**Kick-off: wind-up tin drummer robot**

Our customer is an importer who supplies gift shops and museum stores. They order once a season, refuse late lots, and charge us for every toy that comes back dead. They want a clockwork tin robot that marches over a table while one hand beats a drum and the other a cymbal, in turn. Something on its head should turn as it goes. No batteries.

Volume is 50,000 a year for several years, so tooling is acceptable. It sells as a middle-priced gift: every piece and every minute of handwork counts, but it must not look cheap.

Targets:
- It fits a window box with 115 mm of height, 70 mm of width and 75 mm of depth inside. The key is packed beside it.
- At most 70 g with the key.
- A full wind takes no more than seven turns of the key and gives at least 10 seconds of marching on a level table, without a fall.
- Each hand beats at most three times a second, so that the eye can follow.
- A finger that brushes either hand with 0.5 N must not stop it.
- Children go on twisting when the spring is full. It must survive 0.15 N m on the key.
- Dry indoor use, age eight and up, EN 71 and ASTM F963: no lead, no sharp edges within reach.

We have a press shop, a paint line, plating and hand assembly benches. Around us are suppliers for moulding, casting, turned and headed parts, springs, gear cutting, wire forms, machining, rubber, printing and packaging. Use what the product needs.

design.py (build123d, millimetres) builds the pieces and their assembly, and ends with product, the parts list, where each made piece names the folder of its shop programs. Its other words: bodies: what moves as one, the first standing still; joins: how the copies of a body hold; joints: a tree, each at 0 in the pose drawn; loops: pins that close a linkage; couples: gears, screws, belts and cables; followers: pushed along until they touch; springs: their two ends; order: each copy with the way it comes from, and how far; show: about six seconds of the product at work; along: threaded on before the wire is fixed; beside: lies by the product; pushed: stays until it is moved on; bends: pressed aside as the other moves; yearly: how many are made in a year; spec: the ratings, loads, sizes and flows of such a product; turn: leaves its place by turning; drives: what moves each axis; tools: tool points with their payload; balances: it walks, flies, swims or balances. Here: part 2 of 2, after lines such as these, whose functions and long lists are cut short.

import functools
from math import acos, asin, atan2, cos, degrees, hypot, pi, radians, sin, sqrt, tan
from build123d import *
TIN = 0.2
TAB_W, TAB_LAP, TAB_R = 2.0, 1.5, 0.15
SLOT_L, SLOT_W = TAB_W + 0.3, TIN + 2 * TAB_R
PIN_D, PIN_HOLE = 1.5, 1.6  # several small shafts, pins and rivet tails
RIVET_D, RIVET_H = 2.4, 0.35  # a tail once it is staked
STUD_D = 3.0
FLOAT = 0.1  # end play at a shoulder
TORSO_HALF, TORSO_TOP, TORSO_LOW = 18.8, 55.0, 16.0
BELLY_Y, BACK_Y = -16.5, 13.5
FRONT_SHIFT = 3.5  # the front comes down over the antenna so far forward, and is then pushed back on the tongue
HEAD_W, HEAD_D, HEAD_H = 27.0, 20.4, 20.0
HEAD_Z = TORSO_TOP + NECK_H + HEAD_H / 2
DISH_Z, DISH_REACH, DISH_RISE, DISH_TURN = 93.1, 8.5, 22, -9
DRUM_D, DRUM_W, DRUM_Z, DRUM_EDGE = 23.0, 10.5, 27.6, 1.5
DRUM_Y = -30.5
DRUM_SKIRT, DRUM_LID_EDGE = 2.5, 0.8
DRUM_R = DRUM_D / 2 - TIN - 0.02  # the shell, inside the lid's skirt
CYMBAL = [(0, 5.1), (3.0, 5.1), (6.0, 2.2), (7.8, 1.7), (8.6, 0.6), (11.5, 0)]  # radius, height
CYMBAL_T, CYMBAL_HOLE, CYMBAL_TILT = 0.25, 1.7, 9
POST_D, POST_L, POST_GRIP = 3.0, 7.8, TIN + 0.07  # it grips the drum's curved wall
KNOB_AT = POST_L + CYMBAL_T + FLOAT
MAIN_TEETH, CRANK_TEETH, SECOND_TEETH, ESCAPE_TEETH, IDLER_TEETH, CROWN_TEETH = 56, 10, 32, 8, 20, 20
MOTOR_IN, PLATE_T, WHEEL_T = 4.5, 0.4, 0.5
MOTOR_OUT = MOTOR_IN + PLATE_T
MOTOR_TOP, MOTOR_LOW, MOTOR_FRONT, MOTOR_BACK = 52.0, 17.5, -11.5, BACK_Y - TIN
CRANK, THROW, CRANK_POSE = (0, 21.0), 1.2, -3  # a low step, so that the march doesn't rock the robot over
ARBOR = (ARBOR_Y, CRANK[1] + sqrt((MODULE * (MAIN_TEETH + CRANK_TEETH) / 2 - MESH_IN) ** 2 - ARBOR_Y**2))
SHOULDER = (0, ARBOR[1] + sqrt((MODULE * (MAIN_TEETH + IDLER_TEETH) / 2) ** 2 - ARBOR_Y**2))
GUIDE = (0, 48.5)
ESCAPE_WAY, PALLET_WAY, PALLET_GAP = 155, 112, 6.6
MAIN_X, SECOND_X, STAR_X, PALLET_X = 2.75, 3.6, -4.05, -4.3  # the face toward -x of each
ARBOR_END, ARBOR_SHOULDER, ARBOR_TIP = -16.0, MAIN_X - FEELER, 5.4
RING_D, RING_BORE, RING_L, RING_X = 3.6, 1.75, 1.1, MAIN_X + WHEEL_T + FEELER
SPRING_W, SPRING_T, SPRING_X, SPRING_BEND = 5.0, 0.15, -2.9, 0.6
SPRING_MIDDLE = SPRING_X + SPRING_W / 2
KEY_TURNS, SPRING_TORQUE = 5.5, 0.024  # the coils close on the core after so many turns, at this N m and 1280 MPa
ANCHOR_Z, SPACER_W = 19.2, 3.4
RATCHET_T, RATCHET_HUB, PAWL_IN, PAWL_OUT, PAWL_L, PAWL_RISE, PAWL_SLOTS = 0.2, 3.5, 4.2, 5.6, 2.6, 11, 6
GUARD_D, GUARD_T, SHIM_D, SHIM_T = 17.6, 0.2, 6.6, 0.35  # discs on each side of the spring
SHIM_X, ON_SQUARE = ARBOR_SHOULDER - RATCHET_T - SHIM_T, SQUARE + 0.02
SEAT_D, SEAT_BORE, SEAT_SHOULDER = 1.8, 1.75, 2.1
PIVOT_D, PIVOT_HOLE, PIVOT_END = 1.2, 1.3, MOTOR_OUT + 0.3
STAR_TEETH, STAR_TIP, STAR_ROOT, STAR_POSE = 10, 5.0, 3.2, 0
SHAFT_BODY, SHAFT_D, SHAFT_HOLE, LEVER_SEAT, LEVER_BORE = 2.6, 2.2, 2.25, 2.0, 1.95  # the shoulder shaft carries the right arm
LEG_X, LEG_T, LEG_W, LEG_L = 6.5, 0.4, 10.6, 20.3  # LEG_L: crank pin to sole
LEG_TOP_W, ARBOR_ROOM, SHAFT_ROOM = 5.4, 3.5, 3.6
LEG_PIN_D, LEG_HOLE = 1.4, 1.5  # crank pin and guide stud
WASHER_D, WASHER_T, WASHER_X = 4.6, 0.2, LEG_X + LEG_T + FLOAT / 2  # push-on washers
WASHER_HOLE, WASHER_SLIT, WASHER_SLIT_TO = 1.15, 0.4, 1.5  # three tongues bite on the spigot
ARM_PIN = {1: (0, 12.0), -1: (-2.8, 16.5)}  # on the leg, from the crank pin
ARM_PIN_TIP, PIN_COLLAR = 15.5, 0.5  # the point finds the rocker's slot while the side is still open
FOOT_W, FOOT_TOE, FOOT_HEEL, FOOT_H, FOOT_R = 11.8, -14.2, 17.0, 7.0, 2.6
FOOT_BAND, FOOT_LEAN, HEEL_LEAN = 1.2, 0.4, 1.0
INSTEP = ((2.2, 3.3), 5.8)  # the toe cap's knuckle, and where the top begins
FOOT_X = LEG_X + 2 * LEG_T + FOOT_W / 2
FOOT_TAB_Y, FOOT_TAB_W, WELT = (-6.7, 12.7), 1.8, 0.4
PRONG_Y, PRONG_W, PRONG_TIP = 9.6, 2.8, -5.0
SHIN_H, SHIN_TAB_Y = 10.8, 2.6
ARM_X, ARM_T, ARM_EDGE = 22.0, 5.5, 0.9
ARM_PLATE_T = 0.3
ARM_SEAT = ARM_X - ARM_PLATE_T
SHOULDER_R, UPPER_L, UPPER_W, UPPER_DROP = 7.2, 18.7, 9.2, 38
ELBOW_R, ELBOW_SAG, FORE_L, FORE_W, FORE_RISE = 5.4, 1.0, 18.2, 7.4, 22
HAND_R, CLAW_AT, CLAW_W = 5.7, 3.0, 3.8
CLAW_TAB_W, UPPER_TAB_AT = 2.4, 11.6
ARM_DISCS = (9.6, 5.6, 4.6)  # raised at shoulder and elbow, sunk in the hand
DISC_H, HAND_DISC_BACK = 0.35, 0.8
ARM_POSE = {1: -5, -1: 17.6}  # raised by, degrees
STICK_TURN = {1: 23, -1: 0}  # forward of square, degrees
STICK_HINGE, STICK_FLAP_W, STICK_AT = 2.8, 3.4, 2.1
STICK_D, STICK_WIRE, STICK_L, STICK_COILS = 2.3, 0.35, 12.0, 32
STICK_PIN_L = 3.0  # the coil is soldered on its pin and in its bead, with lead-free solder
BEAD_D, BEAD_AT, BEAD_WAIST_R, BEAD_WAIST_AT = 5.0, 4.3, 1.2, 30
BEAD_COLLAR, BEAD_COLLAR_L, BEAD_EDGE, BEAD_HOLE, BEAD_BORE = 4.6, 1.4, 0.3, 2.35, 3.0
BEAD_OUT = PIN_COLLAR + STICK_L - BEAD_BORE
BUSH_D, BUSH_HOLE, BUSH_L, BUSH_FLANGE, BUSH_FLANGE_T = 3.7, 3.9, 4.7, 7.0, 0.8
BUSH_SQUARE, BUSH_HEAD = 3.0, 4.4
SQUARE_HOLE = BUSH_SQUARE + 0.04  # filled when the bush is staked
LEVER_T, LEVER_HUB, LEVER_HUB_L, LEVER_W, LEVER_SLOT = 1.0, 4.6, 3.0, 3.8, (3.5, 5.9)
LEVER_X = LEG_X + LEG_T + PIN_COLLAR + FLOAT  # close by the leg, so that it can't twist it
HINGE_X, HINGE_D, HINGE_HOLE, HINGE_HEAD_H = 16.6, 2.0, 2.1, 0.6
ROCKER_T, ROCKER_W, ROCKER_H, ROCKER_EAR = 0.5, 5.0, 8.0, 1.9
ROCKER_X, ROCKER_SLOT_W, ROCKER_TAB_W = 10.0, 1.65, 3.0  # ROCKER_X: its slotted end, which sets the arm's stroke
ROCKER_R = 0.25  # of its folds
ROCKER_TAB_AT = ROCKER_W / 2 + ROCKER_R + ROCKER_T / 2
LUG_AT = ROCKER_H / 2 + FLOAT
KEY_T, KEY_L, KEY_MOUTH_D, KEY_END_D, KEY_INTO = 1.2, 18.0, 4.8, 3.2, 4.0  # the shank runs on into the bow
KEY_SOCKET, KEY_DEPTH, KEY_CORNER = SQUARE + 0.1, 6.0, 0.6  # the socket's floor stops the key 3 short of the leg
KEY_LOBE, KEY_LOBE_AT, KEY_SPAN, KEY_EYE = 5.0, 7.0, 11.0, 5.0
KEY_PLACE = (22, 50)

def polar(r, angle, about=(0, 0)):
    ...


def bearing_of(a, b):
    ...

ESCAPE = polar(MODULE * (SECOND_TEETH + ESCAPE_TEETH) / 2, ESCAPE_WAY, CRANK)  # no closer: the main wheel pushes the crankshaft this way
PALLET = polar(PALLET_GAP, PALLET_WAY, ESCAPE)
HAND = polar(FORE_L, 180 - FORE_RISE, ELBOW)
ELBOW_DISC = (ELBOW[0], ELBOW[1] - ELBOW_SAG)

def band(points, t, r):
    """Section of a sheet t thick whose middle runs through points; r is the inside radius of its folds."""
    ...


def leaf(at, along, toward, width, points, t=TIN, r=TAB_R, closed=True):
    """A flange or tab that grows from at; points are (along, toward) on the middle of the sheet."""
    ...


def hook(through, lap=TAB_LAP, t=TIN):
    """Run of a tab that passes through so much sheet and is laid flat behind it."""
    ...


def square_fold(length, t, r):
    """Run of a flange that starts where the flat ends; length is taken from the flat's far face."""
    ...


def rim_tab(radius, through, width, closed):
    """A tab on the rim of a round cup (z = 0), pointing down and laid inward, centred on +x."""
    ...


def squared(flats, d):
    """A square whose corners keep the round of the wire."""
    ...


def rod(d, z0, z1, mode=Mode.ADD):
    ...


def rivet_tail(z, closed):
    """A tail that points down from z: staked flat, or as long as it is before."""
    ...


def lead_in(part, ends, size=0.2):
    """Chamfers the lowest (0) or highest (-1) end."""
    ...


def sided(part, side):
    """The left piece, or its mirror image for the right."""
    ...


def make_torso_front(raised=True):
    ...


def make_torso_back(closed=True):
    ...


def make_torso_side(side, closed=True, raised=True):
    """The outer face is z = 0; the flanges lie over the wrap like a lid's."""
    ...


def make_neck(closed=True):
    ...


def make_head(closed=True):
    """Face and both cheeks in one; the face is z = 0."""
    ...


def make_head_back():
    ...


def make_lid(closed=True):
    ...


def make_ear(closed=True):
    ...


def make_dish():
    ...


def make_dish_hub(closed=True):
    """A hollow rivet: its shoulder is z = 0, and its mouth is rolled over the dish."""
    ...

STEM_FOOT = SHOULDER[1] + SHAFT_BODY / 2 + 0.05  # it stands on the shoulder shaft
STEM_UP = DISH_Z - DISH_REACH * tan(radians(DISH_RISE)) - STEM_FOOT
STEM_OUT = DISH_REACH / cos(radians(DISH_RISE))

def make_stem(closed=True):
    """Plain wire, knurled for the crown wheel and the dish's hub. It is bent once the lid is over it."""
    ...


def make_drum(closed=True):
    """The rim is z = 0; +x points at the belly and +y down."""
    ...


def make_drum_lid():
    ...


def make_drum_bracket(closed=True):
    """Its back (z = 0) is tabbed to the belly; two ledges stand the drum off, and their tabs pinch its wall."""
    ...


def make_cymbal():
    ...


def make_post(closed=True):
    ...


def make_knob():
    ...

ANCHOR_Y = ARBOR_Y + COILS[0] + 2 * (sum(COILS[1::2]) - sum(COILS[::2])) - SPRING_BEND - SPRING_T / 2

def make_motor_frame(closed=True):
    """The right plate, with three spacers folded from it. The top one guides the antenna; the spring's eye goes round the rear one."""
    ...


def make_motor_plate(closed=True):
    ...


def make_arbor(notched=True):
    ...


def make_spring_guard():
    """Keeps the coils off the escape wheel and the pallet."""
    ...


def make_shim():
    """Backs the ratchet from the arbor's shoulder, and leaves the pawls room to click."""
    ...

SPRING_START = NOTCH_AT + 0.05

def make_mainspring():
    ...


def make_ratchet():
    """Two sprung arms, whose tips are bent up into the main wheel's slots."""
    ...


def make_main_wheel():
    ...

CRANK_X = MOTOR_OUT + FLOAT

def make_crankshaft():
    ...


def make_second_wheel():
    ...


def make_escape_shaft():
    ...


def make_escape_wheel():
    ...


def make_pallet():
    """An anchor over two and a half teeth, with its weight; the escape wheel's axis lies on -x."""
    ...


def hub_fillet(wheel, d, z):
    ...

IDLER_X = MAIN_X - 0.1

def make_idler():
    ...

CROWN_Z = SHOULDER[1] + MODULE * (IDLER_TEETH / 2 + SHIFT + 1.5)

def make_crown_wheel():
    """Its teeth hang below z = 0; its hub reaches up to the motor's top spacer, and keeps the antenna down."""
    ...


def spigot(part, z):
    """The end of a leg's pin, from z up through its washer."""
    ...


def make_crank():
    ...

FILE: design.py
def make_guide_stud(closed=True):
    """Its flange and washer hold the leg flat, so that the foot can't swivel."""
    flange = LEG_X - FLOAT / 2 - MOTOR_OUT
    with BuildPart() as stud:
        rod(PIN_D, -PLATE_T, 0)
        rod(STUD_D, 0, flange)
        rod(WASHER_D, flange / 2, flange)
        chamfer(stud.edges().filter_by(GeomType.CIRCLE).filter_by(lambda e: e.radius > STUD_D / 2 + 0.1).sort_by(Axis.Z)[0], flange / 4)
        rod(LEG_PIN_D, flange, WASHER_X - MOTOR_OUT)
        spigot(stud, WASHER_X - MOTOR_OUT)
        rivet_tail(-PLATE_T, closed)
    return stud.part


def make_washer():
    """It is pushed on with a few newtons, which the overhung crank bears without an anvil."""
    with BuildPart() as washer:
        with BuildSketch():
            Circle(WASHER_D / 2)
            Circle(WASHER_HOLE / 2, mode=Mode.SUBTRACT)
            with PolarLocations(WASHER_SLIT_TO / 2, 3):
                SlotOverall(WASHER_SLIT_TO, WASHER_SLIT, mode=Mode.SUBTRACT)
        extrude(amount=WASHER_T)
    return washer.part


def make_ring():
    with BuildPart() as ring:
        rod(RING_D, 0, RING_L)
        lead_in(ring, [0, -1])
        rod(RING_BORE, 0, RING_L, Mode.SUBTRACT)
    return ring.part


def make_shoulder_shaft():
    """The idler turns on its left end. An anvil backs that end, through the left leg, while lever and arm are pressed on."""
    with BuildPart() as shaft:
        rod(SEAT_D, FLOAT - ARM_SEAT, 0)  # knurled for the bush
        rod(LEVER_SEAT, -LEVER_X - LEVER_HUB_L, 0)  # knurled for the lever
        rod(SHAFT_D, -LEVER_X, PIVOT_END)
        rod(SHAFT_BODY, FLOAT - MOTOR_IN, IDLER_X - FLOAT)
        lead_in(shaft, [0, -1], 0.3)
    return shaft.part


# ---------------------------------------------------------------- legs and feet


def make_leg(side):
    """Leg plate and sole in one; the crank pin's hole is the origin, y is up and z outward."""
    guide, shoulder, ankle = GUIDE[1] - CRANK[1], SHOULDER[1] - CRANK[1], 2 * LEG_T - LEG_L
    top = guide + THROW + LEG_HOLE / 2 + 1.1
    with BuildPart() as leg:
        with BuildSketch() as plate:
            half = [(LEG_W / 2, ankle), (LEG_W / 2, shoulder), (LEG_TOP_W / 2, top)]
            Polygon(*half, *[(-x, y) for x, y in half[::-1]], align=None)
            if side < 0:
                with Locations((ARBOR[0], ARBOR[1] - CRANK[1])):
                    Circle(ARBOR_ROOM, mode=Mode.SUBTRACT)
            fillet(plate.vertices().filter_by(lambda v: v.Y > 0), 0.8)
            Circle(LEG_HOLE / 2, mode=Mode.SUBTRACT)
            with Locations(ARM_PIN[side]):
                Circle(PIN_HOLE / 2, mode=Mode.SUBTRACT)
            with Locations((0, guide)):
                SlotCenterToCenter(2 * THROW + 0.3, LEG_HOLE, 90, mode=Mode.SUBTRACT)
            with Locations((0, shoulder)):
                SlotCenterToCenter(2 * THROW - 0.8, SHAFT_ROOM, 90, mode=Mode.SUBTRACT)
        extrude(amount=LEG_T)
        add(leaf((0, ankle, LEG_T / 2), (0, -1, 0), (0, 0, 1), LEG_W, square_fold(3, LEG_T, LEG_T), LEG_T, LEG_T))
        with BuildSketch(Plane((0, -LEG_L, 0), x_dir=(1, 0, 0), z_dir=(0, -1, 0))):  # the sole: y runs outward
            middle = FOOT_X - LEG_X
            with Locations(((FOOT_TOE + FOOT_HEEL) / 2, middle)):
                RectangleRounded(FOOT_HEEL - FOOT_TOE + 2 * WELT, FOOT_W + 2 * WELT, FOOT_R + WELT)
            with Locations(*[(y, (PRONG_TIP - LEG_X + middle) / 2) for y in (PRONG_Y, -PRONG_Y)]):
                SlotOverall(middle + LEG_X - PRONG_TIP, PRONG_W, 90)
            with Locations(*[(y, middle + s * (FOOT_W / 2 + 0.5)) for y in FOOT_TAB_Y for s in (1, -1)]):
                Rectangle(FOOT_TAB_W + 0.3, 1 + 2 * (TIN + TAB_R), mode=Mode.SUBTRACT)
            Rectangle(LEG_W + 1.6, 2 * (2 * LEG_T + TIN + TAB_R), mode=Mode.SUBTRACT)
        extrude(amount=-LEG_T)
    return sided(leg.part, side)


def foot_form(sink=0.0, skirt=1.0):
    """The foot's outside, less sink; it stands on z = 0 and runs on below by skirt or more."""
    w, toe, heel, top = FOOT_W / 2 - FOOT_R, FOOT_TOE + FOOT_R, FOOT_HEEL - FOOT_R, FOOT_H - FOOT_R
    with BuildPart() as form:
        with BuildSketch(Plane.YZ):
            Polygon((toe, -skirt), (heel, -skirt), (heel, FOOT_BAND), (heel - HEEL_LEAN, top), (toe + INSTEP[1], top), (toe + INSTEP[0][0], INSTEP[0][1]), (toe, FOOT_BAND), align=None)
        extrude(amount=w, both=True)
        with BuildSketch(Plane.XZ):
            Polygon((-w, -skirt), (w, -skirt), (w, FOOT_BAND), (w - FOOT_LEAN, top), (FOOT_LEAN - w, top), (-w, FOOT_BAND), align=None)
        extrude(amount=FOOT_HEEL, both=True, mode=Mode.INTERSECT)
        offset(amount=FOOT_R - sink, kind=Kind.ARC)
    return form.part


def make_foot(closed=True):
    with BuildPart() as foot:
        add(foot_form())
        add(foot_form(TIN), mode=Mode.SUBTRACT)
        split(bisect_by=Plane.XY)
        with Locations(*[(0, y, FOOT_H) for y in (SHIN_TAB_Y, -SHIN_TAB_Y)]):
            Box(SLOT_W, SLOT_L, 1, mode=Mode.SUBTRACT)
        for s in (1, -1):
            for y in FOOT_TAB_Y:
                add(leaf((s * (FOOT_W - TIN) / 2, y, 0), (0, 0, -1), (-s, 0, 0), FOOT_TAB_W, hook(LEG_T), closed=closed))
    return foot.part


def make_shin(closed=True):
    """A channel that stands on the foot (z = 0) and is closed by the leg plate on -x."""
    reach, y = FOOT_X - LEG_X - LEG_T - 0.05, (LEG_W - TIN) / 2
    with BuildPart() as shin:
        extrude(Plane.XY.offset(-FOOT_R) * band([(-reach, -y), (0, -y), (0, y), (-reach, y)], TIN, 0.5), amount=SHIN_H + FOOT_R, dir=(0, 0, 1))
        with BuildSketch(Plane.XZ):  # it follows the foot's round edge
            with Locations((0, -FOOT_H)):
                RectangleRounded(FOOT_W - 2 * FOOT_LEAN + 0.1, 2 * FOOT_H, FOOT_R)
        extrude(amount=LEG_W, both=True, mode=Mode.SUBTRACT)
        for y in (SHIN_TAB_Y, -SHIN_TAB_Y):
            add(leaf((0, y, 0), (0, 0, -1), (-1, 0, 0), TAB_W, hook(TIN), closed=closed))
    return shin.part


def make_arm_pin(closed=True):
    with BuildPart() as pin:
        rod(PIN_D, -LEG_T, ARM_PIN_TIP - LEG_X - LEG_T)
        lead_in(pin, [-1], 0.55)
        rod(STUD_D, 0, PIN_COLLAR)
        rivet_tail(-LEG_T, closed)
    return pin.part


# ---------------------------------------------------------------- arms

HAND_FRAME = Pos(*HAND) * Rot(Z=180 - FORE_RISE)
ARM_TABS = [  # where each stands on the outline, which way is out, its width
    (polar(CLAW_AT, 180 - FORE_RISE, HAND), 180 - FORE_RISE, CLAW_TAB_W),
    *[(polar(UPPER_W / 2, UPPER_DROP + way, polar(UPPER_TAB_AT, 180 + UPPER_DROP)), UPPER_DROP + way, TAB_W) for way in (-90, 90)],
]


@functools.cache
def arm_outline():
    with BuildSketch() as arm:
        Circle(SHOULDER_R)
        with Locations(Rot(Z=180 + UPPER_DROP)):
            Rectangle(UPPER_L, UPPER_W, align=(Align.MIN, Align.CENTER))
        with Locations(HAND_FRAME):
            Rectangle(FORE_L, FORE_W, align=(Align.MAX, Align.CENTER))
        with Locations(ELBOW_DISC):
            Circle(ELBOW_R)
        with Locations(HAND_FRAME):
            Circle(HAND_R)
            Polygon((CLAW_AT, CLAW_W / 2), (CLAW_AT, -CLAW_W / 2), (2 * CLAW_AT, -1.2 * CLAW_W), (2 * CLAW_AT, 1.2 * CLAW_W), align=None, mode=Mode.SUBTRACT)
        fillet(arm.vertices().filter_by(lambda v: v.X < 0), 1.3)
    return arm.sketch


@functools.cache
def arm_form(sink=0.0, skirt=0.0):
    """The left arm's outside, less sink; its rim is z = 0."""
    with BuildPart() as form:
        with BuildSketch(Plane.XY.offset(-skirt)):
            add(arm_outline())
            if sink:
                offset(amount=-sink, kind=Kind.INTERSECTION)
        extrude(amount=ARM_T + skirt - sink)
        fillet(form.edges().group_by(Axis.Z)[-1], ARM_EDGE - sink)
        slide = sink * tan(radians(22.5))
        for at, d, way in zip(((0, 0), ELBOW_DISC, polar(-HAND_DISC_BACK, 180 - FORE_RISE, HAND)), ARM_DISCS, (1, 1, -1)):
            with BuildSketch(Plane.XY.offset(ARM_T - sink)):
                with Locations(at):
                    Circle(d / 2 + DISC_H - way * slide)
            extrude(amount=way * DISC_H, taper=45, mode=Mode.ADD if way > 0 else Mode.SUBTRACT)
    return form.part


def make_arm(side, closed=True):
    with BuildPart() as arm:
        add(arm_form())
        add(arm_form(TIN, 1), mode=Mode.SUBTRACT)
        for at, way, width in ARM_TABS:
            add(leaf(polar(-TIN / 2, way, at), (0, 0, -1), polar(-1, way), width, hook(ARM_PLATE_T, 1.1), closed=closed))
        with Locations(Rot(Z=UPPER_DROP)):  # behind the shoulder, so that the shell stiffens the plate all round its seat
            add(rim_tab(SHOULDER_R, ARM_PLATE_T, TAB_W, closed))
    return sided(arm.part, side)


STICK_ROOT = (HAND[0] + STICK_HINGE, HAND[1])
FLAP_R = 0.5


def stick_seat(side):
    """The plane on the body side of the arm plate where the stick stands; on the left it is a flap, bent into the arm."""
    along = Vector(-cos(radians(STICK_TURN[side])), 0, sin(radians(STICK_TURN[side])))
    up = Vector(along.Z, 0, -along.X)
    return Plane(Vector(*STICK_ROOT, -ARM_PLATE_T / 2) + along * STICK_AT - up * (ARM_PLATE_T / 2), x_dir=along, z_dir=up)


def make_arm_plate(side):
    """Closes the arm below z = 0. The left one is slotted for the rocker's tabs, the right one takes the bush's square."""
    with BuildPart() as plate:
        with BuildSketch():
            add(arm_outline())
            for at, way, width in [*ARM_TABS, (polar(SHOULDER_R, UPPER_DROP), UPPER_DROP, TAB_W)]:
                with Locations(Pos(*at) * Rot(Z=way)):
                    Rectangle(2 * (TIN + TAB_R), width + 0.3, mode=Mode.SUBTRACT)
            if side > 0:
                with PolarLocations(ROCKER_TAB_AT, 2, ARM_POSE[side]):
                    Rectangle(ROCKER_T + 2 * ROCKER_R, ROCKER_TAB_W + 0.1, mode=Mode.SUBTRACT)
            else:
                Rectangle(SQUARE_HOLE, SQUARE_HOLE, mode=Mode.SUBTRACT)
        extrude(amount=-ARM_PLATE_T)
        if STICK_TURN[side]:
            length = STICK_AT + STUD_D / 2
            with Locations((STICK_ROOT[0] - (length - 0.1) / 2, STICK_ROOT[1], 0)):
                Box(length + 0.9, STICK_FLAP_W + 1, 1, mode=Mode.SUBTRACT)
            add(leaf((*STICK_ROOT, -ARM_PLATE_T / 2), (-1, 0, 0), (0, 0, 1), STICK_FLAP_W, [(-0.5, 0), (0, 0), polar(length, STICK_TURN[side])], ARM_PLATE_T, FLAP_R))
        with BuildSketch(stick_seat(side)):
            Circle(PIN_HOLE / 2)
        extrude(amount=ARM_PLATE_T, mode=Mode.SUBTRACT)
    return sided(plate.part, side)


def make_bush(closed=True):
    """A hollow rivet whose wide flange (z = 0) bears on the arm plate. It is pressed on with both feet down and the bead on the cymbal."""
    with BuildPart() as bush:
        square = squared(BUSH_SQUARE, BUSH_D)
        bore = SEAT_BORE**2 * pi / 4
        extrude(square, amount=ARM_PLATE_T + (0 if closed else RIVET_H * (BUSH_HEAD**2 * pi / 4 - bore) / (square.area - bore)))
        rod(BUSH_D, -BUSH_L, 0)
        rod(BUSH_FLANGE, -BUSH_FLANGE_T, 0)
        lead_in(bush, [0], 0.3)
        if closed:
            rod(BUSH_HEAD, ARM_PLATE_T, ARM_PLATE_T + RIVET_H)
        with Locations(Plane.XY.offset(-BUSH_L).rotated((180, 0, 0))):
            CounterSinkHole(SEAT_BORE / 2, SEAT_BORE / 2 + 0.3, counter_sink_angle=90)
    return bush.part


def make_lever():
    with BuildPart() as lever:
        with BuildSketch() as outline:
            Circle(LEVER_HUB / 2 + 0.4)
            with Locations((LEVER_SLOT[1] / 2, 0)):
                SlotCenterToCenter(LEVER_SLOT[1], LEVER_W)
            fillet(outline.vertices().filter_by(lambda v: 0 < v.X < LEVER_HUB / 2 and v.Y), 1)
            with Locations((sum(LEVER_SLOT) / 2, 0)):
                SlotCenterToCenter(LEVER_SLOT[1] - LEVER_SLOT[0], PIN_HOLE, mode=Mode.SUBTRACT)
        extrude(amount=LEVER_T)
        rod(LEVER_HUB, LEVER_T, LEVER_HUB_L)
        hub_fillet(lever, LEVER_HUB, LEVER_T)
        rod(LEVER_BORE, 0, LEVER_HUB_L, Mode.SUBTRACT)
    return lever.part


def make_rocker(closed=True):
    """Its back (z = 0) is tabbed to the left arm plate. Two ears take the hinge pin; the lower runs on, and is folded down to the leg's pin."""
    ear, hinge, end = (ROCKER_H - ROCKER_T) / 2, HINGE_X - ARM_SEAT, ROCKER_X - ARM_SEAT
    pin = CRANK[1] + ARM_PIN[1][1] - SHOULDER[1]
    run = [(ear, hinge - ROCKER_EAR), (ear, -ROCKER_T / 2), (-ear, -ROCKER_T / 2), (-ear, end), (pin - THROW - 1.9, end)]
    with BuildPart() as rocker:
        extrude(Plane.YZ * band(run, ROCKER_T, ROCKER_R), amount=ROCKER_W / 2, both=True)
        with Locations(Plane((0, 0, hinge), z_dir=(0, 1, 0))):
            Cylinder(HINGE_HOLE / 2, 2 * ROCKER_H, mode=Mode.SUBTRACT)
        with BuildSketch(Plane.XY.offset(end)):
            with Locations((0, pin)):
                SlotCenterToCenter(2 * THROW + 0.2, ROCKER_SLOT_W, 90)
        extrude(amount=ROCKER_T, both=True, mode=Mode.SUBTRACT)
        out, deep = ROCKER_TAB_AT - ROCKER_W / 2, ROCKER_T + ARM_PLATE_T
        for s in (1, -1):
            add(leaf((s * ROCKER_W / 2, 0, -ROCKER_T / 2), (s, 0, 0), (0, 0, 1), ROCKER_TAB_W, [(0, 0), (out, 0), (out, deep), (out + 2, deep)], ROCKER_T, ROCKER_R, closed))
    return rocker.part


def make_hinge_pin(closed=True):
    """Its shoulder (z = 0) is riveted against the upper lug, so that the lugs can't pinch the rocker."""
    head = 2 * LUG_AT + TIN
    with BuildPart() as pin:
        rod(PIN_D, -TIN, 0)
        rod(HINGE_D, 0, head)
        rod(STUD_D, head, head + HINGE_HEAD_H)
        rivet_tail(-TIN, closed)
    return pin.part


def make_stick_pin(closed=True):
    with BuildPart() as pin:
        rod(PIN_D, -ARM_PLATE_T, PIN_COLLAR + STICK_PIN_L)
        lead_in(pin, [-1])
        rod(STUD_D, 0, PIN_COLLAR)
        rivet_tail(-ARM_PLATE_T, closed)
    return pin.part


def make_stick():
    """A close-wound coil, which gives when the bead lands on cymbal or drum."""
    with BuildPart() as stick:
        with BuildLine() as coil:
            Helix((STICK_L - STICK_WIRE) / STICK_COILS, STICK_L - STICK_WIRE, (STICK_D - STICK_WIRE) / 2, center=(0, 0, STICK_WIRE / 2))
        with BuildSketch(Plane(coil.line @ 0, z_dir=coil.line % 0)):
            Circle(STICK_WIRE / 2)
        sweep(is_frenet=True)
    return stick.part


def make_bead():
    with BuildPart() as bead:
        with BuildSketch(Plane.XZ):
            with BuildLine():
                ball, collar = polar(BEAD_D / 2, -BEAD_WAIST_AT, (0, BEAD_AT)), (BEAD_COLLAR / 2, BEAD_COLLAR_L)
                Polyline((0, BEAD_AT + BEAD_D / 2), (0, 0), (BEAD_COLLAR / 2 - BEAD_EDGE, 0), (BEAD_COLLAR / 2, BEAD_EDGE), collar)
                RadiusArc(collar, ball, BEAD_WAIST_R)
                RadiusArc(ball, (0, BEAD_AT + BEAD_D / 2), -BEAD_D / 2)
            make_face()
        revolve()
        rod(BEAD_HOLE, 0, BEAD_BORE, Mode.SUBTRACT)
    return bead.part


def key_socket(depth):
    """From its floor out along -y; the mouth is at KEY_DEPTH."""
    with BuildPart() as socket:
        with BuildSketch(Plane.XZ.offset(KEY_L - KEY_DEPTH)):
            RectangleRounded(KEY_SOCKET, KEY_SOCKET, KEY_CORNER)
        extrude(amount=depth, taper=-1.5)
    return socket.part


def make_key():
    """A bow with two eyes, cast in one with its shank, which lies along -y."""
    with BuildPart() as key:
        with BuildSketch() as bow:
            with Locations((0, KEY_LOBE_AT)), GridLocations(KEY_SPAN, 0, 2, 1):
                Circle(KEY_LOBE)
            Polygon((1, 0), (KEY_SPAN / 2, 4), (KEY_SPAN / 2, 9.5), (-KEY_SPAN / 2, 9.5), (-KEY_SPAN / 2, 4), (-1, 0), align=None)
            fillet(bow.vertices().filter_by(lambda v: v.Y > 1 and abs(v.X) < KEY_SPAN / 2), 1.5)
            with Locations((0, KEY_LOBE_AT)), GridLocations(KEY_SPAN, 0, 2, 1):
                Circle(KEY_EYE / 2, mode=Mode.SUBTRACT)
        extrude(amount=KEY_T / 2, both=True)
        with BuildSketch() as shank:
            Polygon((0, -KEY_L), (KEY_MOUTH_D / 2, -KEY_L), (KEY_END_D / 2, KEY_INTO + 1), (0, KEY_INTO + 1), align=None)
            fillet(shank.vertices().group_by(Axis.Y)[-1].sort_by(Axis.X)[-1], 1.2)
        revolve(axis=Axis.Y)
        add(key_socket(KEY_DEPTH), mode=Mode.SUBTRACT)
    return key.part


# ---------------------------------------------------------------- the pose


def crank_pin(side):
    """The left leg leads."""
    return polar(THROW, CRANK_POSE + 90 + 90 * side, CRANK)


def leg_tilt(side):
    return bearing_of(crank_pin(side), GUIDE) - 90


def arm_pin(side):
    return polar(hypot(*ARM_PIN[side]), bearing_of((0, 0), ARM_PIN[side]) + leg_tilt(side), crank_pin(side))


def across(x, at=(0, 0), turn=0, side=1):
    """On an axis across the robot through at = (y, z), turned about it; the piece's z points to side."""
    return Pos(x, *at) * Rot(X=turn) * Plane.YZ.location * Rot(X=90 - 90 * side)


def meshed(driver, driver_turn, driver_teeth, follower, follower_teeth):
    """The follower's turn that puts a gap against the driver's tooth."""
    way = bearing_of(driver, follower)
    return way + 180 + (way - driver_turn) * driver_teeth / follower_teeth + 180 / follower_teeth


def on_foot(side, height):
    return Pos(side * FOOT_X, *crank_pin(side)) * Rot(X=leg_tilt(side)) * Pos(0, 0, LEG_T - LEG_L + height)


def on_arm(side):
    return (SPLAYED if side > 0 else Location()) * across(side * ARM_X, SHOULDER, -ARM_POSE[side])


def on_stick(side, out):
    seat = stick_seat(side)
    at, way = seat.from_local_coords((0, 0, -out)), -seat.z_dir
    return on_arm(side) * Plane((at.X, at.Y, side * at.Z), z_dir=(way.X, way.Y, side * way.Z)).location


SIDES = (1, -1)
LEVER_WAY = bearing_of(SHOULDER, arm_pin(-1))
SPLAY = degrees(asin((SHOULDER[0] - arm_pin(1)[0]) / (HINGE_X - ROCKER_X)))
SPLAYED = Pos(HINGE_X, SHOULDER[0]) * Rot(Z=SPLAY) * Pos(-HINGE_X, -SHOULDER[0])
MAIN_POSE = meshed(CRANK, CRANK_POSE, CRANK_TEETH, ARBOR, MAIN_TEETH)
MAIN_POSE -= 360 / MAIN_TEETH * round(MAIN_POSE * MAIN_TEETH / 360)
IDLER_POSE = meshed(ARBOR, MAIN_POSE, MAIN_TEETH, SHOULDER, IDLER_TEETH)
ESCAPE_POSE = meshed(CRANK, CRANK_POSE, SECOND_TEETH, ESCAPE, ESCAPE_TEETH)
CROWN_POSE = (90 - IDLER_POSE) * IDLER_TEETH / CROWN_TEETH + 180 / CROWN_TEETH
on_drum = Pos(0, DRUM_Y, DRUM_Z) * Rot(X=CYMBAL_TILT) * Pos(0, 0, DRUM_R)
on_stem = Pos(0, 0, STEM_FOOT) * Rot(Z=DISH_TURN)
on_dish = on_stem * Pos(0, 0, STEM_UP) * Rot(X=90 - DISH_RISE) * Pos(0, 0, STEM_OUT)
KEY_DIP = degrees(atan2((KEY_MOUTH_D - KEY_END_D) / 2, KEY_L + KEY_INTO + 1))
KEY_HIGH = KEY_MOUTH_D / 2 - KEY_L * tan(radians(KEY_DIP))
KEY_ROLL = degrees(asin((KEY_HIGH - KEY_LOBE_AT * tan(radians(KEY_DIP)) - KEY_T / 2 - 0.02) / (KEY_SPAN / 2 + KEY_LOBE)))

if __name__ == "__main__":
    ear, washer, crank, stud, foot, shin = make_ear(), make_washer(), make_crank(), make_guide_stud(), make_foot(), make_shin()
    pin, stick_pin, stick, bead = make_arm_pin(), make_stick_pin(), make_stick(), make_bead()
    assembly = Compound(children=[
        Location() * make_torso_front(),  # Torso front-1
        Location() * make_torso_back(),  # Torso back-1
        across(TORSO_HALF) * make_torso_side(1),  # Left side-1
        across(-TORSO_HALF) * make_torso_side(-1),  # Right side-1
        Pos(0, 0, TORSO_TOP) * make_neck(),  # Neck-1
        Pos(0, -HEAD_D / 2, HEAD_Z) * Rot(X=90) * make_head(),  # Head-1
        Pos(0, HEAD_D / 2, HEAD_Z) * Rot(Z=180) * Rot(X=90) * make_head_back(),  # Head back-1
        Pos(0, 0, HEAD_Z + HEAD_H / 2) * make_lid(),  # Lid-1
        *[across(s * HEAD_W / 2, (0, HEAD_Z), 90, s) * ear for s in SIDES],  # Ear
        on_stem * make_stem(),  # Stem-1
        on_dish * make_dish_hub(),  # Dish hub-1
        on_dish * make_dish(),  # Dish-1
        Plane((DRUM_W / 2 - DRUM_LID_EDGE, DRUM_Y, DRUM_Z), x_dir=(0, 1, 0), z_dir=(-1, 0, 0)).location * make_drum(),  # Drum-1
        across(DRUM_W / 2 - DRUM_SKIRT, (DRUM_Y, DRUM_Z), 180) * make_drum_lid(),  # Drum lid-1
        Pos(0, BELLY_Y, DRUM_Z) * Rot(X=90) * make_drum_bracket(),  # Drum bracket-1
        on_drum * make_post(),  # Cymbal post-1
        on_drum * Pos(0, 0, POST_L + CYMBAL_T / 2 - CYMBAL[0][1]) * make_cymbal(),  # Cymbal-1
        on_drum * Pos(0, 0, KNOB_AT) * make_knob(),  # Knob-1
        across(0) * make_motor_frame(),  # Motor frame-1
        across(0) * make_motor_plate(),  # Motor plate-1
        across(0, ARBOR, MAIN_POSE) * make_arbor(),  # Arbor-1
        across(SPRING_X - GUARD_T, ARBOR) * make_spring_guard(),  # Spring guard-1
        across(SPRING_X, ARBOR) * make_mainspring(),  # Mainspring-1
        across(SHIM_X, ARBOR, MAIN_POSE) * make_shim(),  # Shim-1
        across(ARBOR_SHOULDER - RATCHET_T, ARBOR, MAIN_POSE) * make_ratchet(),  # Ratchet-1
        across(MAIN_X, ARBOR, MAIN_POSE) * make_main_wheel(),  # Main wheel-1

        across(0, CRANK, CRANK_POSE) * make_crankshaft(),  # Crankshaft-1
        across(SECOND_X, CRANK, CRANK_POSE) * make_second_wheel(),  # Second wheel-1
        across(0, ESCAPE, ESCAPE_POSE) * make_escape_shaft(),  # Escape shaft-1
        across(STAR_X, ESCAPE, PALLET_WAY + STAR_POSE) * make_escape_wheel(),  # Escape wheel-1
        across(0, PALLET, PALLET_WAY) * make_pallet(),  # Pallet-1
        across(0, SHOULDER) * make_shoulder_shaft(),  # Shoulder shaft-1
        across(IDLER_X, SHOULDER, IDLER_POSE) * make_idler(),  # Idler-1
        Pos(0, 0, CROWN_Z) * Rot(Z=CROWN_POSE) * make_crown_wheel(),  # Crown wheel-1
        *[across(s * CRANK_X, CRANK, CRANK_POSE + 90 + 90 * s, s) * crank for s in SIDES],  # Crank
        *[across(s * MOTOR_OUT, GUIDE, 0, s) * stud for s in SIDES],  # Guide stud
        *[across(s * WASHER_X, at, 0, s) * washer for s in SIDES for at in (crank_pin(s), GUIDE)],  # Washer
        across(RING_X, ARBOR) * make_ring(),  # Ring-1
        across(LEG_X, crank_pin(1), leg_tilt(1)) * make_leg(1),  # Left leg-1
        across(-LEG_X, crank_pin(-1), leg_tilt(-1)) * make_leg(-1),  # Right leg-1
        *[on_foot(s, 0) * foot for s in SIDES],  # Foot
        *[on_foot(s, FOOT_H) * Rot(Z=90 - 90 * s) * shin for s in SIDES],  # Shin
        *[across(s * (LEG_X + LEG_T), arm_pin(s), 0, s) * pin for s in SIDES],  # Arm pin
        across(-LEVER_X, SHOULDER, LEVER_WAY, -1) * make_lever(),  # Lever-1
        across(-ARM_SEAT, SHOULDER, -ARM_POSE[-1], -1) * make_bush(),  # Bush-1
        SPLAYED * across(ARM_SEAT, SHOULDER) * make_rocker(),  # Rocker-1
        Pos(HINGE_X, SHOULDER[0], SHOULDER[1] + LUG_AT) * Rot(X=180) * make_hinge_pin(),  # Hinge pin-1
        on_arm(1) * make_arm_plate(1),  # Left arm plate-1
        on_arm(-1) * make_arm_plate(-1),  # Right arm plate-1
        on_arm(1) * make_arm(1),  # Left arm-1
        on_arm(-1) * make_arm(-1),  # Right arm-1
        *[on_stick(s, 0) * stick_pin for s in SIDES],  # Stick pin
        *[on_stick(s, PIN_COLLAR) * stick for s in SIDES],  # Stick
        *[on_stick(s, BEAD_OUT) * bead for s in SIDES],  # Bead
        Pos(*KEY_PLACE, KEY_HIGH) * Rot(Z=-90) * Rot(X=-KEY_DIP) * Rot(Y=KEY_ROLL) * make_key(),  # Key-1
    ])

GOLD, RED, BRIGHT = "#c9a94f paint", "#cc1a22 paint", "zinc steel"
TINPLATE, HEADED, BRASS = "steel DC01", "cold-heading steel C10C", "brass C260"


def piece(name, material, finish, **more):
    return {name: {"folder": name.lower().replace(" ", "_"), "material": material, "finish": finish, **more}}


def shaft(name, on, at, x=0, **more):
    return {"name": name, "type": "hinge", "on": on, "moves": name, "at": [x, *at], "axis": [1, 0, 0], **more}


def put(copies, way=None, travel=15):
    return {"put": copies.split(", "), **({"from": list(way), "travel": travel} if way else {})}


def axis_of(place, way=1):
    return tuple(Plane(place).z_dir * way)


LEFT, RIGHT, FRONT, BACK, UP, DOWN = (1, 0, 0), (-1, 0, 0), (0, -1, 0), (0, 1, 0), (0, 0, 1), (0, 0, -1)
LIMBS = [(1, "left", "Left", 1), (-1, "right", "Right", 2)]  # side, names, number of its copies


def leg_steps(side, name, title, n):
    up = axis_of(on_foot(side, 0))
    return [
        {"group": f"{name} boot", "steps": [put(f"Foot-{n}"), put(f"Shin-{n}", up)]},
        {"group": f"{name} leg", "steps": [put(f"{title} leg-1"), put(f"Arm pin-{n}", (side, 0, 0)), put(f"@{name} boot", up, 12)]},
    ]


def hand_steps(side, name, title, n):
    stick, seat = axis_of(on_stick(side, 0)), "Rocker-1" if side > 0 else "Bush-1"
    return [
        {"group": f"{name} stick", "steps": [put(f"Stick pin-{n}"), put(f"Stick-{n}", stick), put(f"Bead-{n}", stick)]},
        {"group": f"{name} hand", "steps": [put(f"{title} arm plate-1"), put(seat, axis_of(on_arm(side), -side)), put(f"@{name} stick", stick)]},
    ]


def stick_flex(side, name, n, axis):
    """The free coils between pin and bead, as a hinge at their middle."""
    at = on_stick(side, (PIN_COLLAR + STICK_PIN_L + BEAD_OUT) / 2).position
    return {"name": f"{name} stick", "type": "hinge", "on": f"{name} arm", "moves": f"{name} bead", "at": list(at), "axis": list(axis), "range": [0, 30], "flexes": f"Stick-{n}"}


product = {
    "name": "Wind-up tin drummer robot",
    "yearly": 50000,
    "pieces": {
        **piece("Torso front", TINPLATE, GOLD),
        **piece("Torso back", TINPLATE, GOLD, set=True),
        **piece("Left side", TINPLATE, GOLD, set=True),
        **piece("Right side", TINPLATE, GOLD, set=True),
        **piece("Neck", TINPLATE, RED, set=True),
        **piece("Head", TINPLATE, GOLD, set=True),
        **piece("Head back", TINPLATE, GOLD),
        **piece("Lid", TINPLATE, RED, set=True),
        **piece("Ear", TINPLATE, RED, set=True),
        **piece("Stem", BRASS, "nickel", set=True),
        **piece("Dish hub", BRASS, "brass", set=True),
        **piece("Dish", TINPLATE, "nickel"),
        **piece("Drum", TINPLATE, RED, set=True),
        **piece("Drum lid", TINPLATE, RED),
        **piece("Drum bracket", TINPLATE, BRIGHT, set=True),
        **piece("Cymbal post", BRASS, "brass", set=True),
        **piece("Cymbal", TINPLATE, "nickel"),
        **piece("Knob", BRASS, "brass"),
        **piece("Motor frame", TINPLATE, BRIGHT, set=True),
        **piece("Motor plate", TINPLATE, BRIGHT, set=True),
        **piece("Arbor", HEADED, BRIGHT),
        **piece("Spring guard", TINPLATE, BRIGHT),
        **piece("Shim", BRASS, "brass"),
        **piece("Mainspring", "spring steel", "steel", flexible=True),
        **piece("Ratchet", "spring steel", "steel", flexible=True),
        **piece("Main wheel", BRASS, "brass"),
        **piece("Crankshaft", HEADED, "steel"),
        **piece("Second wheel", BRASS, "brass"),
        **piece("Escape shaft", HEADED, "steel"),
        **piece("Escape wheel", BRASS, "brass"),
        **piece("Pallet", "zinc", "zinc"),
        **piece("Shoulder shaft", HEADED, "steel"),
        **piece("Idler", "PA6", "white plastic"),
        **piece("Crown wheel", "acetal (POM)", "white plastic"),
        **piece("Crank", "zinc", "zinc"),
        **piece("Guide stud", BRASS, "brass", set=True),
        **piece("Washer", "spring steel", "steel"),
        **piece("Ring", BRASS, "brass"),
        **piece("Left leg", TINPLATE, BRIGHT),
        **piece("Right leg", TINPLATE, BRIGHT),
        **piece("Foot", TINPLATE, RED, set=True),
        **piece("Shin", TINPLATE, GOLD, set=True),
        **piece("Arm pin", BRASS, "brass", set=True),
        **piece("Lever", "zinc", "zinc"),
        **piece("Bush", BRASS, "brass", set=True),
        **piece("Rocker", TINPLATE, BRIGHT, set=True),
        **piece("Hinge pin", BRASS, "brass", set=True),
        **piece("Left arm plate", TINPLATE, GOLD),
        **piece("Right arm plate", TINPLATE, GOLD),
        **piece("Left arm", TINPLATE, GOLD, set=True),
        **piece("Right arm", TINPLATE, GOLD, set=True),
        **piece("Stick pin", BRASS, "brass", set=True),
        **piece("Stick", "stainless steel 304", "steel", flexible=True),
        **piece("Bead", BRASS, "brass"),
        **piece("Key", "zinc", "nickel"),
    },
    "bodies": {  # the cymbal and the spring guard are captive but free to turn
        "frame": ["Torso back-1"],
        "main wheel": ["Main wheel-1"],
        "arbor": ["Arbor-1", "Spring guard-1", "Shim-1", "Ratchet-1", "Ring-1"],
        "crank": ["Crankshaft-1", "Second wheel-1", "Crank-1", "Crank-2", "Washer-1", "Washer-3"],
        "escape wheel": ["Escape shaft-1", "Escape wheel-1"],
        "pallet": ["Pallet-1"],
        "idler": ["Idler-1"],
        "antenna": ["Stem-1", "Crown wheel-1", "Dish hub-1", "Dish-1"],
        **{f"{name} leg": [f"{title} leg-1", f"Foot-{n}", f"Shin-{n}", f"Arm pin-{n}"] for _, name, title, n in LIMBS},
        "left arm": ["Left arm-1", "Left arm plate-1", "Rocker-1", "Stick pin-1", "Stick-1"],
        "right arm": ["Right arm-1", "Right arm plate-1", "Shoulder shaft-1", "Lever-1", "Bush-1", "Stick pin-2", "Stick-2"],
        **{f"{name} bead": [f"Bead-{n}"] for _, name, _, n in LIMBS},
    },
    "joins": [  # most "stake" joins of sheet are tabs bent over behind their slots
        *[[tabbed, slotted, "stake"] for tabbed, slotted in (
            ("Torso back-1", "Torso front-1"), ("Neck-1", "Torso front-1"), ("Neck-1", "Head-1"), ("Neck-1", "Head back-1"),
            ("Head-1", "Head back-1"), ("Lid-1", "Head-1"), ("Lid-1", "Head back-1"), ("Dish hub-1", "Dish-1"),
            ("Drum-1", "Drum lid-1"), ("Drum bracket-1", "Drum-1"), ("Drum bracket-1", "Torso front-1"), ("Cymbal post-1", "Drum-1"),
            ("Motor frame-1", "Motor plate-1"), ("Motor frame-1", "Torso back-1"), ("Motor plate-1", "Torso back-1"),
            ("Guide stud-1", "Motor plate-1"), ("Guide stud-2", "Motor frame-1"),
            ("Bush-1", "Right arm plate-1"), ("Rocker-1", "Left arm plate-1"), ("Hinge pin-1", "Left side-1"),
        )],
        *[[tabbed, slotted, "stake"] for _, _, title, n in LIMBS for tabbed, slotted in (
            (f"{title} side-1", "Torso front-1"), (f"{title} side-1", "Torso back-1"), (f"Ear-{n}", "Head-1"),
            (f"Foot-{n}", f"{title} leg-1"), (f"Shin-{n}", f"Foot-{n}"), (f"Arm pin-{n}", f"{title} leg-1"),
            (f"{title} arm-1", f"{title} arm plate-1"), (f"Stick pin-{n}", f"{title} arm plate-1"),
        )],
        *[[inner, outer, "press"] for inner, outer in (
            ("Stem-1", "Crown wheel-1"), ("Stem-1", "Dish hub-1"), ("Cymbal post-1", "Knob-1"), ("Arbor-1", "Ring-1"),
            ("Crankshaft-1", "Second wheel-1"), ("Escape shaft-1", "Escape wheel-1"), ("Shoulder shaft-1", "Lever-1"), ("Shoulder shaft-1", "Bush-1"),
            ("Crankshaft-1", "Crank-1"), ("Crankshaft-1", "Crank-2"), ("Crank-1", "Washer-1"), ("Guide stud-1", "Washer-2"), ("Crank-2", "Washer-3"), ("Guide stud-2", "Washer-4"),
        )],
        *[[f"{inner}-{n}", f"{outer}-{n}", "solder"] for _, _, _, n in LIMBS for inner, outer in (("Stick pin", "Stick"), ("Stick", "Bead"))],
    ],
    "joints": [
        shaft("main wheel", "frame", ARBOR, MAIN_X, after={"arbor": 360 * KEY_TURNS}),
        shaft("arbor", "main wheel", ARBOR, MAIN_X, holds_by=["Ratchet-1", "Main wheel-1"]),  # the pawls let it turn one way only
        shaft("crank", "frame", CRANK),
        shaft("escape wheel", "frame", ESCAPE),
        shaft("pallet", "frame", PALLET),  # it only rocks, some 12 degrees each way
        shaft("idler", "frame", SHOULDER, IDLER_X),
        {"name": "antenna", "type": "hinge", "on": "frame", "moves": "antenna", "at": [0, 0, MOTOR_TOP], "axis": [0, 0, 1]},
        *[shaft(f"{name} leg", "crank", crank_pin(side), side * LEG_X) for side, name, _, _ in LIMBS],
        {"name": "left arm", "type": "hinge", "on": "frame", "moves": "left arm", "at": [HINGE_X, *SHOULDER], "axis": [0, 0, 1]},  # its leg swings it through 12 degrees
        shaft("right arm", "frame", SHOULDER, -TORSO_HALF),  # its leg swings it through 22 degrees
        stick_flex(1, "left", 1, UP),
        stick_flex(-1, "right", 2, FRONT),
    ],
    "loops": [
        *[{"type": "slot", "between": [f"{name} leg", "frame"], "at": [side * (LEG_X + LEG_T / 2), *GUIDE], "axis": [1, 0, 0], "along": [0, *polar(1, 90 + leg_tilt(side))]} for side, name, _, _ in LIMBS],
        {"type": "slot", "between": ["right arm", "right leg"], "at": [-LEVER_X - LEVER_T / 2, *arm_pin(-1)], "axis": [1, 0, 0], "along": [0, *polar(1, LEVER_WAY)]},
    ],
    "couples": [
        {"follows": "crank", "drive": "main wheel", "ratio": -MAIN_TEETH / CRANK_TEETH, "between": ["Crankshaft-1", "Main wheel-1"]},
        {"follows": "escape wheel", "drive": "crank", "ratio": -SECOND_TEETH / ESCAPE_TEETH, "between": ["Escape shaft-1", "Second wheel-1"]},
        {"follows": "idler", "drive": "main wheel", "ratio": -MAIN_TEETH / IDLER_TEETH, "between": ["Idler-1", "Main wheel-1"]},
        {"follows": "antenna", "drive": "idler", "ratio": -IDLER_TEETH / CROWN_TEETH, "between": ["Crown wheel-1", "Idler-1"]},
    ],
    "followers": [
        {"joint": "pallet", "between": ["Pallet-1", "Escape wheel-1"], "pushed": True},
        {"joint": "left arm", "between": ["Rocker-1", "Arm pin-1"], "pushed": True},
        {"joint": "left stick", "between": ["Bead-1", "Drum lid-1"], "toward": -1},
        {"joint": "right stick", "between": ["Bead-2", "Cymbal-1"], "toward": -1},
    ],
    "bends": [["Ratchet-1", "Main wheel-1"]],
    "springs": [{"copy": "Mainspring-1", "from": ["frame", [SPRING_MIDDLE, ANCHOR_Y, ANCHOR_Z]], "to": ["arbor", [SPRING_MIDDLE, *polar(SPRING_START, MAIN_POSE, ARBOR)]]}],
    "drives": [{"joint": "main wheel", "by": ["Mainspring-1", "Main wheel-1"], "rated": 0.7 * SPRING_TORQUE, "peak": SPRING_TORQUE, "speed": 150}],  # rated: half wound
    "tools": [{"on": f"Bead-{n}", "at": list(on_stick(side, BEAD_OUT + BEAD_AT).position), "payload_kg": 0} for side, _, _, n in LIMBS],
    "balances": True,
    "beside": ["Key-1"],
    "order": [
        {"group": "barrel", "steps": [
            put("Arbor-1"), put("Spring guard-1", LEFT), put("Mainspring-1", LEFT),
            put("Shim-1", LEFT), put("Ratchet-1", LEFT), put("Main wheel-1", LEFT), put("Ring-1", LEFT),
        ]},
        {"group": "crankshaft", "steps": [put("Crankshaft-1"), put("Second wheel-1", LEFT)]},
        {"group": "escape wheel", "steps": [put("Escape shaft-1"), put("Escape wheel-1", RIGHT)]},
        {"group": "spindle", "steps": [put("Stem-1"), put("Crown wheel-1", DOWN)]},
        {"group": "motor plate", "steps": [put("Motor plate-1"), put("Guide stud-1", LEFT)]},
        *[step for limb in LIMBS for step in leg_steps(*limb)],
        {"group": "motor", "steps": [
            put("Motor frame-1"), put("Guide stud-2", RIGHT), put("@spindle", DOWN, 85), put("@escape wheel", LEFT), put("Pallet-1", LEFT), put("@barrel", LEFT, 30),
            put("@crankshaft", LEFT, 20), put("Shoulder shaft-1", LEFT, 35), put("Idler-1", LEFT, 25), put("@motor plate", LEFT, 25),
            put("Crank-1", LEFT), put("Crank-2", RIGHT), put("@left leg", LEFT, 30), put("@right leg", RIGHT, 30), put("Washer-1, Washer-2", LEFT), put("Washer-3, Washer-4", RIGHT),
            put("Lever-1", RIGHT, 20),
        ]},
        {"group": "face", "steps": [put("Head-1"), put("Ear-1", LEFT), put("Ear-2", RIGHT)]},
        {"group": "head", "steps": [put("Head back-1"), put("@face", FRONT, 25), put("Neck-1", DOWN)]},
        {"group": "drum", "steps": [
            put("Drum-1"), put("Cymbal post-1", axis_of(on_drum)), put("Drum bracket-1", BACK), put("Drum lid-1", LEFT),
            put("Cymbal-1", axis_of(on_drum)), put("Knob-1", axis_of(on_drum)),
        ]},
        {"group": "front", "steps": [put("Torso front-1"), put("@head", UP), put("@drum", FRONT)]},
        *[step for limb in LIMBS for step in hand_steps(*limb)],
        {"group": "left arm", "steps": [put("@left hand"), put("Left arm-1", axis_of(on_arm(1)))]},
        {"group": "left side", "steps": [  # the rocker's folded end is hooked in through the window
            put("Left side-1"),
            {"put": ["@left arm"], "turn": {"at": [HINGE_X, *SHOULDER], "axis": list(UP), "angle": -SPLAY}, "path": [[4.2, 0, 0], [0, 0, ROCKER_H - 0.5], [15, 0, 0]]},
            {"put": ["Hinge pin-1"], "path": [[0, 0, -11], [0, 6, 0], [-15, 0, 0]]},
        ]},
        {"group": "dish", "steps": [put("Dish-1"), put("Dish hub-1", axis_of(on_dish, -1))]},
        put("Torso back-1"), put("@motor", FRONT, 35), {"put": ["@front"], "path": [[0, -FRONT_SHIFT, 0], [0, 0, 90]]}, put("Lid-1", UP, 30),
        put("Right side-1", RIGHT), put("@right hand", RIGHT, 30), put("Right arm-1", RIGHT), put("@left side", LEFT, 30), put("@dish", axis_of(on_dish)), put("Key-1", UP),
    ],
    "show": [{"move": {"arbor": 720}, "seconds": 1.5}, {"move": {"main wheel": -720}, "seconds": 4.8, "steady": True}],
    "spec": {
        "grams": 50,
        "work": [{"drive": "main wheel", "by": "spring", "out": out, "travel": travel, "newtons": 0.5, "rated": 700 * SPRING_TORQUE} for out, travel in (("right arm", 20), ("left arm", 11))],
        "loads": [{"joint": "arbor", "newton_metres": 0.15}],  # fingers on the key, once the coils have closed
    },
}
